**Product:** M4 slot nut that stays where it is put, for aluminium profile frames

**Who needs it and why**
- Machine builders and workshop fitters add brackets and panels to frames that are already bolted together, with the profile ends closed off.
- They need a nut that waits where they put it, also in an upright slot, while they bring up the bracket and screw.

**What it must fit**
- Slot I8, 40 mm grid: mouth 8.2 mm, lips 4.5 mm thick, floor 12.25 mm below the outer face.
- The slot is 20 mm wide under the lips and narrows at 45 degrees to a floor 7 to 8 mm wide.
- ISO metric M4 x 0.7 screws, class 8.8, in a nut thread of class 6H. Customers choose screws that engage at least 4 mm.
- Brackets hold the screw within 0.5 mm of the slot's centreline.

**Targets**
- Goes in from the front, anywhere along the slot, and comes out again.
- Takes up no more than 25 mm of slot and weighs no more than 12 g.
- Without a screw, resists at least 0.5 N along the slot.
- Needs no more than 10 N of finger force to fit, move or remove.
- Takes 3 Nm of tightening torque without yielding, and doesn't spin with the screw.
- Survives 50 fittings.
- Used in dry rooms. Storage and bare hands must not start rust.

**Volume and cost**
- 500,000 a year.
- Factory cost of 0.40 US dollars or less.

**The maker**
- A fastener shop. Dedicated tooling is affordable if the whole year's run shares it.
- Metal cutting gets one machine and one operator on a single shift, about 1,700 hours a year. Nuts can't be loaded one at a time.

The designer's answer:

**What the slot and the screw demand**

Under the lips the slot is 12.25 - 4.5 = 7.75 mm deep. The nut must pass an 8.2 mm mouth, then spread under both lips.

The screw sets the main load. At 3 Nm and the usual torque factor of 0.2, an M4 screw pulls 3 / (0.2 x 0.004) = 3,750 N. Holding the nut before the screw arrives is a far smaller task: 12 g weighs 0.12 N, so the 0.5 N target is mostly for knocks. A small sprung ball pressing on the slot's floor can do it.

**Getting in from the front**

One option is a T-shaped nut that drops in and turns about the screw's axis. Once turned, its long side lies across the slot, with thread and ball side by side. Even a 3 mm ball needs 2 + 1.5 = 3.5 mm between the axes before any wall is left. That puts it at the edge of a 7 mm floor, where the slope begins.

The other option is a long nut that enters on edge and rolls a quarter turn about its long axis. Thread and ball then lie in line along the slot, and the ball meets the flat floor. I take this one.

At 22 mm long, the nut can't spin with the screw. Its longer end reaches 14.4 mm from the thread's axis, and the slot is only 10 mm wide on each side, so the nut meets the wall within about 14 degrees.

**A section that follows the slot's slope**

The body is 13.6 mm wide and 6.9 mm high. On edge, it passes the mouth with 1.3 mm to spare. Once rolled, it reaches (13.6 - 8.2) / 2 = 2.7 mm under each lip, of which 2.2 mm is flat.

A rectangular bar of this size can't lie there. With the nut against the lips, its top is 0.85 mm off the floor, where the narrowest slot is only 7 + 2 x 0.85 = 8.7 mm wide. So the sides close in to a 3 mm crest. They start 30 degrees from upright above 0.5 mm corner radii and follow a convex arc of about 22 mm radius. This keeps steel around the thread while the nut can still swing past the slope.

I estimate 0.20 mm of room during the roll with an 8 mm floor, but only 0.04 mm with a 7 mm floor. That needs testing on real profiles.

**A ball that holds the nut still**

A ready-made threaded spring plunger would work, but it adds a second tapped hole and a bought assembly to a 0.40 dollar nut. A loose ball and coil spring in a blind bore need only one plain hole.

The ball is a stock 4.76 mm (3/16 inch) in hardened 420 stainless steel. It stands 1.7 mm above the crest, which makes the nut 8.6 mm high. The ball therefore gives 0.4 mm in the mouth and stays pressed in by 0.85 mm on the slot's floor.

The spring is 301 stainless wire of 0.4 mm, 4.6 mm outside, with three active coils and closed ends. With a shear modulus of 70 GPa, its rate is 70,000 x 0.4⁴ / (8 x 4.2³ x 3) = 1.0 N/mm. It is 6.4 mm long when free.

| Ball | Spring length | Force |
|---|---|---|
| At rest | 4.32 mm | 2.1 N |
| On the slot's floor | 3.47 mm | 3.0 N |
| Flush with the crest | 2.62 mm | 3.8 N |

With two closed end coils the spring goes solid at about 2.4 mm, so a flush ball leaves 0.2 mm. At a friction of 0.2 on ball and lips, the nut resists 2 x 0.2 x 3.0 = 1.2 N.

**Keeping a ball in a crest narrower than itself**

The bore is 4.9 mm across, wider than the crest. At the sides its rim falls below the ball's equator and can't retain anything. Steel stands high enough only ahead of and behind the ball, so two lips of 80 degrees are staked inward there.

They close to 4.5 mm, which overlaps the ball by 0.13 mm a side against 0.07 mm of play. Each lip bears on a spherical band 0.2 mm high. A 4 mm ball standing equally proud would be overlapped by only 0.04 mm, less than the same play.

**Carrying 3,750 N**

The weakest section runs lengthwise through the thread. I count only the steel within 6.95 mm of the thread's axis, which is where the ball bore begins. Less the 4 mm hole, that leaves 9.9 mm of length by 6.9 mm of height. With each lip's force at the far edge of the flat, the bending stress is 1,875 x 6.3 / (9.9 x 6.9² / 6) = 150 MPa. Mild steel S235 yields at 235 MPa.

With 4 mm of engagement, the nut's thread shears over about 0.875 x π x 4 x 4 = 44 mm², or 85 MPa. That is below the 136 MPa at which this steel yields in shear.

The 0.6 mm floor under the ball bore lies over the open mouth, so neither lip presses on it.

**Half a million blanks without single loading**

Milling the section from a 13.6 x 6.9 mm bar would turn about 31% of it into chips. The section is the same from end to end, so wire can be drawn to it through one shaped die. A cold former then crops the blanks and squares their ends. This asks for rounded edges along the clamping face and plain square ends.

The blanks are clamped 24 to a frame, drilled and tapped, then turned over for the second countersink. Both holes are parallel and start on the flat crest. At a planned 3 minutes a frame, each nut takes 7.5 s, or about 1,040 hours a year.

Tumbling breaks the edges by about 0.1 mm. Barrel zinc of 5 to 8 microns follows, and the thread must still gauge 6H after it. The steel is unleaded and ductile, because the rim has to flow when it is staked. The spring is coiled in-house and the ball is bought.

**Closing the nut**

1. Plate and dry the body first, so that spring and ball stay out of the baths.
2. Set it crest up in a nest that backs the thin floor.
3. Drop in the spring, then the ball, and hold the ball down.
4. Stake with a 5.5 mm ring punch, 0.35 mm deep. Its pilot sets the ball's height and its shoulder stops on the crest.
5. Press the ball, gauge the thread and pack.

**Check against the brief**

- **Front entry and removal:** to be tested. The 7 mm floor is the tight case, and it stays open: 0.04 mm leaves next to nothing for the tolerances of profile and drawn wire. Before release the roll has to be worked out with both, and the 13.6 mm width reduced if the nut can jam, which costs reach under the lips. Feeding it in from the end is no way out, as the profile ends are closed off.
- **Slot length:** met, 22 mm.
- **Mass:** met. The body has about 1,220 mm³ of steel, or 9.6 g; ball and spring bring it to 10.1 g.
- **Holding force:** 1.2 N calculated, to be tested, since friction varies.
- **Finger force:** 3.8 N presses the ball flush, and moving the nut along the slot takes a calculated 1.2 N of the 10 N allowed. Rolling the whole nut in and out is to be tested.
- **3 Nm:** met, at 150 MPa in the body and 85 MPa in the thread. With the screw 0.5 mm off centre, the flat still reaches 1.7 mm under the poorer lip.
- **No spinning:** met, stopped within about 16 degrees even with the screw 0.5 mm off centre.
- **50 fittings:** to be tested. The small staked overlap is the part to watch.
- **Rust:** to be tested. The zinc suits dry rooms only.
- **Machine time:** met on the planned cycle, 1,040 of 1,700 hours.
- **Cost:** not costed. Drawn wire, framed batches, a stock ball and staking without extra pieces all serve it.

Two trade-offs remain. The clamping face has no step to centre the nut, so the fitter lines up the thread by eye. The screw's tip must also stop short of the slot's floor, 7.75 mm past the clamping face.

design.py (build123d, millimetres) builds the pieces and their assembly, and ends with product, the parts list, where each made piece names the folder of its shop programs. Its other words: bodies: what moves as one, the first standing still; joints: a tree, each at 0 in the pose drawn; holds_by: the pair that keeps a setting, or hand, or load; stops: copies that meet at the end of a range; springs: their two ends; order: each copy with the way it comes from, and how far; show: about six seconds of the product at work; set: formed after fitting; yearly: how many are made in a year; spec: the ratings, loads, sizes and flows of such a product.

FILE: design.py
"""Roll-in slot nut with spring ball, M4, for aluminium profiles with slot I8."""
from math import sqrt

from build123d import *


# Slot I8 of profiles on a grid of 40, which the nut goes into
SLOT_MOUTH = 8.2
SLOT_DEPTH = 7.75  # from under the lips to the floor, which is 7 to 8 wide between the 45 degree walls

LENGTH = 22
WIDTH = 13.6
HEIGHT = 6.9
CREST_W = 3
CORNER_R = 0.5
FLANK_LEAN = 30
EDGE_BREAK = 0.1

# Thread: ISO metric M4 x 0.7, class 6H, right through
THREAD_X = 14.4
THREAD_D = 4
THREAD_PITCH = 0.7
COUNTERSINK_D = 4.2

# Ball and its bore
BALL_X = 5
BALL_D = 4.76  # ISO 3290, 3/16 inch
BALL_PROUD = 1.7
BORE_D = 4.9
FLOOR = 0.6  # steel under the bore

STAKE_D = 5.5
STAKE_DEPTH = 0.35
LIP_ARC = 80  # degrees round the ball
LIP_H = 0.45  # depth to which the rim flows inward
LIP_RISE = 0.1  # over the crest
LIP_LAND = 0.12  # width of the lip's top
LIP_SEAT = 0.2  # height of the band that bears on the ball

# Spring
WIRE_D = 0.4
SPRING_D = 4.6
ACTIVE_COILS = 3
FREE_LENGTH = 6.4

OVER_BALL = HEIGHT + BALL_PROUD
BALL_Z = OVER_BALL - BALL_D / 2
LIP_Z = HEIGHT + LIP_RISE  # here the lips close to 4.5, which is 0.26 under the ball's diameter
SEAT_Z = BALL_Z - sqrt((BALL_D + WIRE_D) ** 2 - (SPRING_D - WIRE_D) ** 2) / 2 + WIRE_D / 2  # the top coil cups the ball
FITTED_LENGTH = SEAT_Z - FLOOR


def on_ball(z):
    """Radius and height of the resting ball's surface at z."""
    return Vector(sqrt((BALL_D / 2) ** 2 - (z - BALL_Z) ** 2), z)


def body_section():
    """Clamping face, two round corners, two convex flanks and the flat crest."""
    with BuildSketch() as section:
        with BuildLine():
            base = Line((0, 0), (WIDTH / 2 - CORNER_R, 0))
            corner = JernArc(base @ 1, base % 1, CORNER_R, 90 + FLANK_LEAN)
            flank = TangentArc(corner @ 1, (CREST_W / 2, HEIGHT), tangent=corner % 1)
            Line(flank @ 1, (0, HEIGHT))
            mirror(about=Plane.YZ)
        make_face()
    return section.sketch


def make_body(staked=True):
    """The nut; before staking, its bore is open for spring and ball."""
    with BuildPart() as body:
        with BuildSketch(Plane.YZ):
            add(body_section())
        extrude(amount=LENGTH)
        chamfer(body.faces().filter_by(Axis.X).edges(), EDGE_BREAK)

        # tapped hole, countersunk at both mouths
        crest_mouth = Plane((THREAD_X, 0, HEIGHT))
        screw_mouth = Plane((THREAD_X, 0, 0), z_dir=(0, 0, -1))
        with Locations(crest_mouth, screw_mouth):
            CounterSinkHole(THREAD_D / 2, COUNTERSINK_D / 2, counter_sink_angle=90)

        # blind bore with a flat floor
        with Locations((BALL_X, 0, HEIGHT)):
            Hole(BORE_D / 2, HEIGHT - FLOOR)

        if staked:
            bore_axis = Axis((BALL_X, 0, 0), (0, 0, 1))
            ring = [(STAKE_D / 2, HEIGHT - STAKE_DEPTH), (STAKE_D / 2, LIP_Z)]

            # a lip ahead of the ball and one behind, each with a spherical seat
            for start in (-LIP_ARC / 2, 180 - LIP_ARC / 2):
                with BuildSketch(Pos(BALL_X) * Rot(Z=start) * Plane.XZ.location):
                    with BuildLine():
                        seat = RadiusArc(on_ball(LIP_Z), on_ball(LIP_Z - LIP_SEAT), BALL_D / 2)
                        Polyline(seat @ 1, (BORE_D / 2, HEIGHT - LIP_H), *ring, seat @ 0)
                    make_face()
                revolve(axis=bore_axis, revolution_arc=LIP_ARC)

            # the ring's mark behind the lips runs out where the flanks fall away
            with BuildSketch(Pos(BALL_X) * Rot(Z=90) * Plane.XZ.location):
                Polygon(*ring, on_ball(LIP_Z) + (LIP_LAND, 0), align=None)
            revolve(axis=bore_axis, mode=Mode.SUBTRACT)
    return body.part


def make_spring():
    # compression spring with closed ends, at its fitted length
    with BuildPart() as spring:
        with BuildSketch():
            Circle(SPRING_D / 2)
            Circle(SPRING_D / 2 - WIRE_D, mode=Mode.SUBTRACT)
        extrude(amount=FITTED_LENGTH)
    return spring.part


def make_ball():
    """Hardened stainless ball, bought."""
    with BuildPart() as ball:
        Sphere(BALL_D / 2)
    return ball.part


if __name__ == "__main__":
    assembly = Compound(children=[
        Location((0, 0, 0)) * make_body(),  # Body-1
        Location((BALL_X, 0, FLOOR)) * make_spring(),  # Spring-1
        Location((BALL_X, 0, BALL_Z)) * make_ball(),  # Ball-1
    ])

product = {
    "name": "Roll-in slot nut with spring ball, slot 8, M4",
    "yearly": 500000,
    "pieces": {
        "Body": {"folder": "body", "material": "mild steel S235", "finish": "zinc steel", "set": True,
                 "threads": [{"male": False, "d": THREAD_D, "pitch": THREAD_PITCH,
                              "from": [THREAD_X, 0, 0], "to": [THREAD_X, 0, HEIGHT]}]},
        "Spring": {"folder": "spring", "material": "stainless spring steel 301", "finish": "stainless steel"},
        "Ball": {"bought": f"BALL {BALL_D}", "material": "stainless steel 420", "finish": "stainless steel"},
    },
    "bodies": {"nut": ["Body-1", "Spring-1"], "ball": ["Ball-1"]},
    # the profile or a finger presses the ball in, flush with the crest at most, and the spring returns it;
    # the range ends there, though a pin could sink the ball further, until the coils close
    "joints": [{"name": "press", "type": "slide", "on": "nut", "moves": "ball",
                "at": [BALL_X, 0, BALL_Z], "axis": [0, 0, -1], "range": [0, BALL_PROUD], "holds_by": "load"}],
    "stops": [{"joint": "press", "at": 0, "between": ["Ball-1", "Body-1"]}],
    "springs": [{"copy": "Spring-1", "from": ["nut", [BALL_X, 0, FLOOR]], "to": ["ball", [BALL_X, 0, SEAT_Z]]}],
    "order": [
        {"put": ["Body-1"]},
        {"put": ["Spring-1"], "from": [0, 0, 1], "travel": HEIGHT},
        {"put": ["Ball-1"], "from": [0, 0, 1], "travel": HEIGHT},
    ],
    "show": [
        {"move": {"press": OVER_BALL - SLOT_MOUTH}, "seconds": 0.8},  # through the mouth
        {"move": {"press": 0}, "seconds": 0.5},
        {"move": {"press": OVER_BALL - SLOT_DEPTH}, "seconds": 1.7},  # seated on the slot's floor
        {"move": {"press": BALL_PROUD}, "seconds": 1.5},  # pushed down to roll it out
        {"move": {"press": 0}, "seconds": 1.5},
    ],
    "spec": {
        "size": [LENGTH, WIDTH, OVER_BALL],
        "grams": 10.1,
        "mates": [["Body-1", "slot nut I8"], ["Body-1", "M4"]],
        "work": [{"drive": "press", "by": "finger", "out": "press", "travel": BALL_PROUD}],
        "loads": [{"on": "Body-1", "newtons": 3750, "way": [0, 0, -1], "at": [THREAD_X, 0, HEIGHT / 2]}],
    },
}
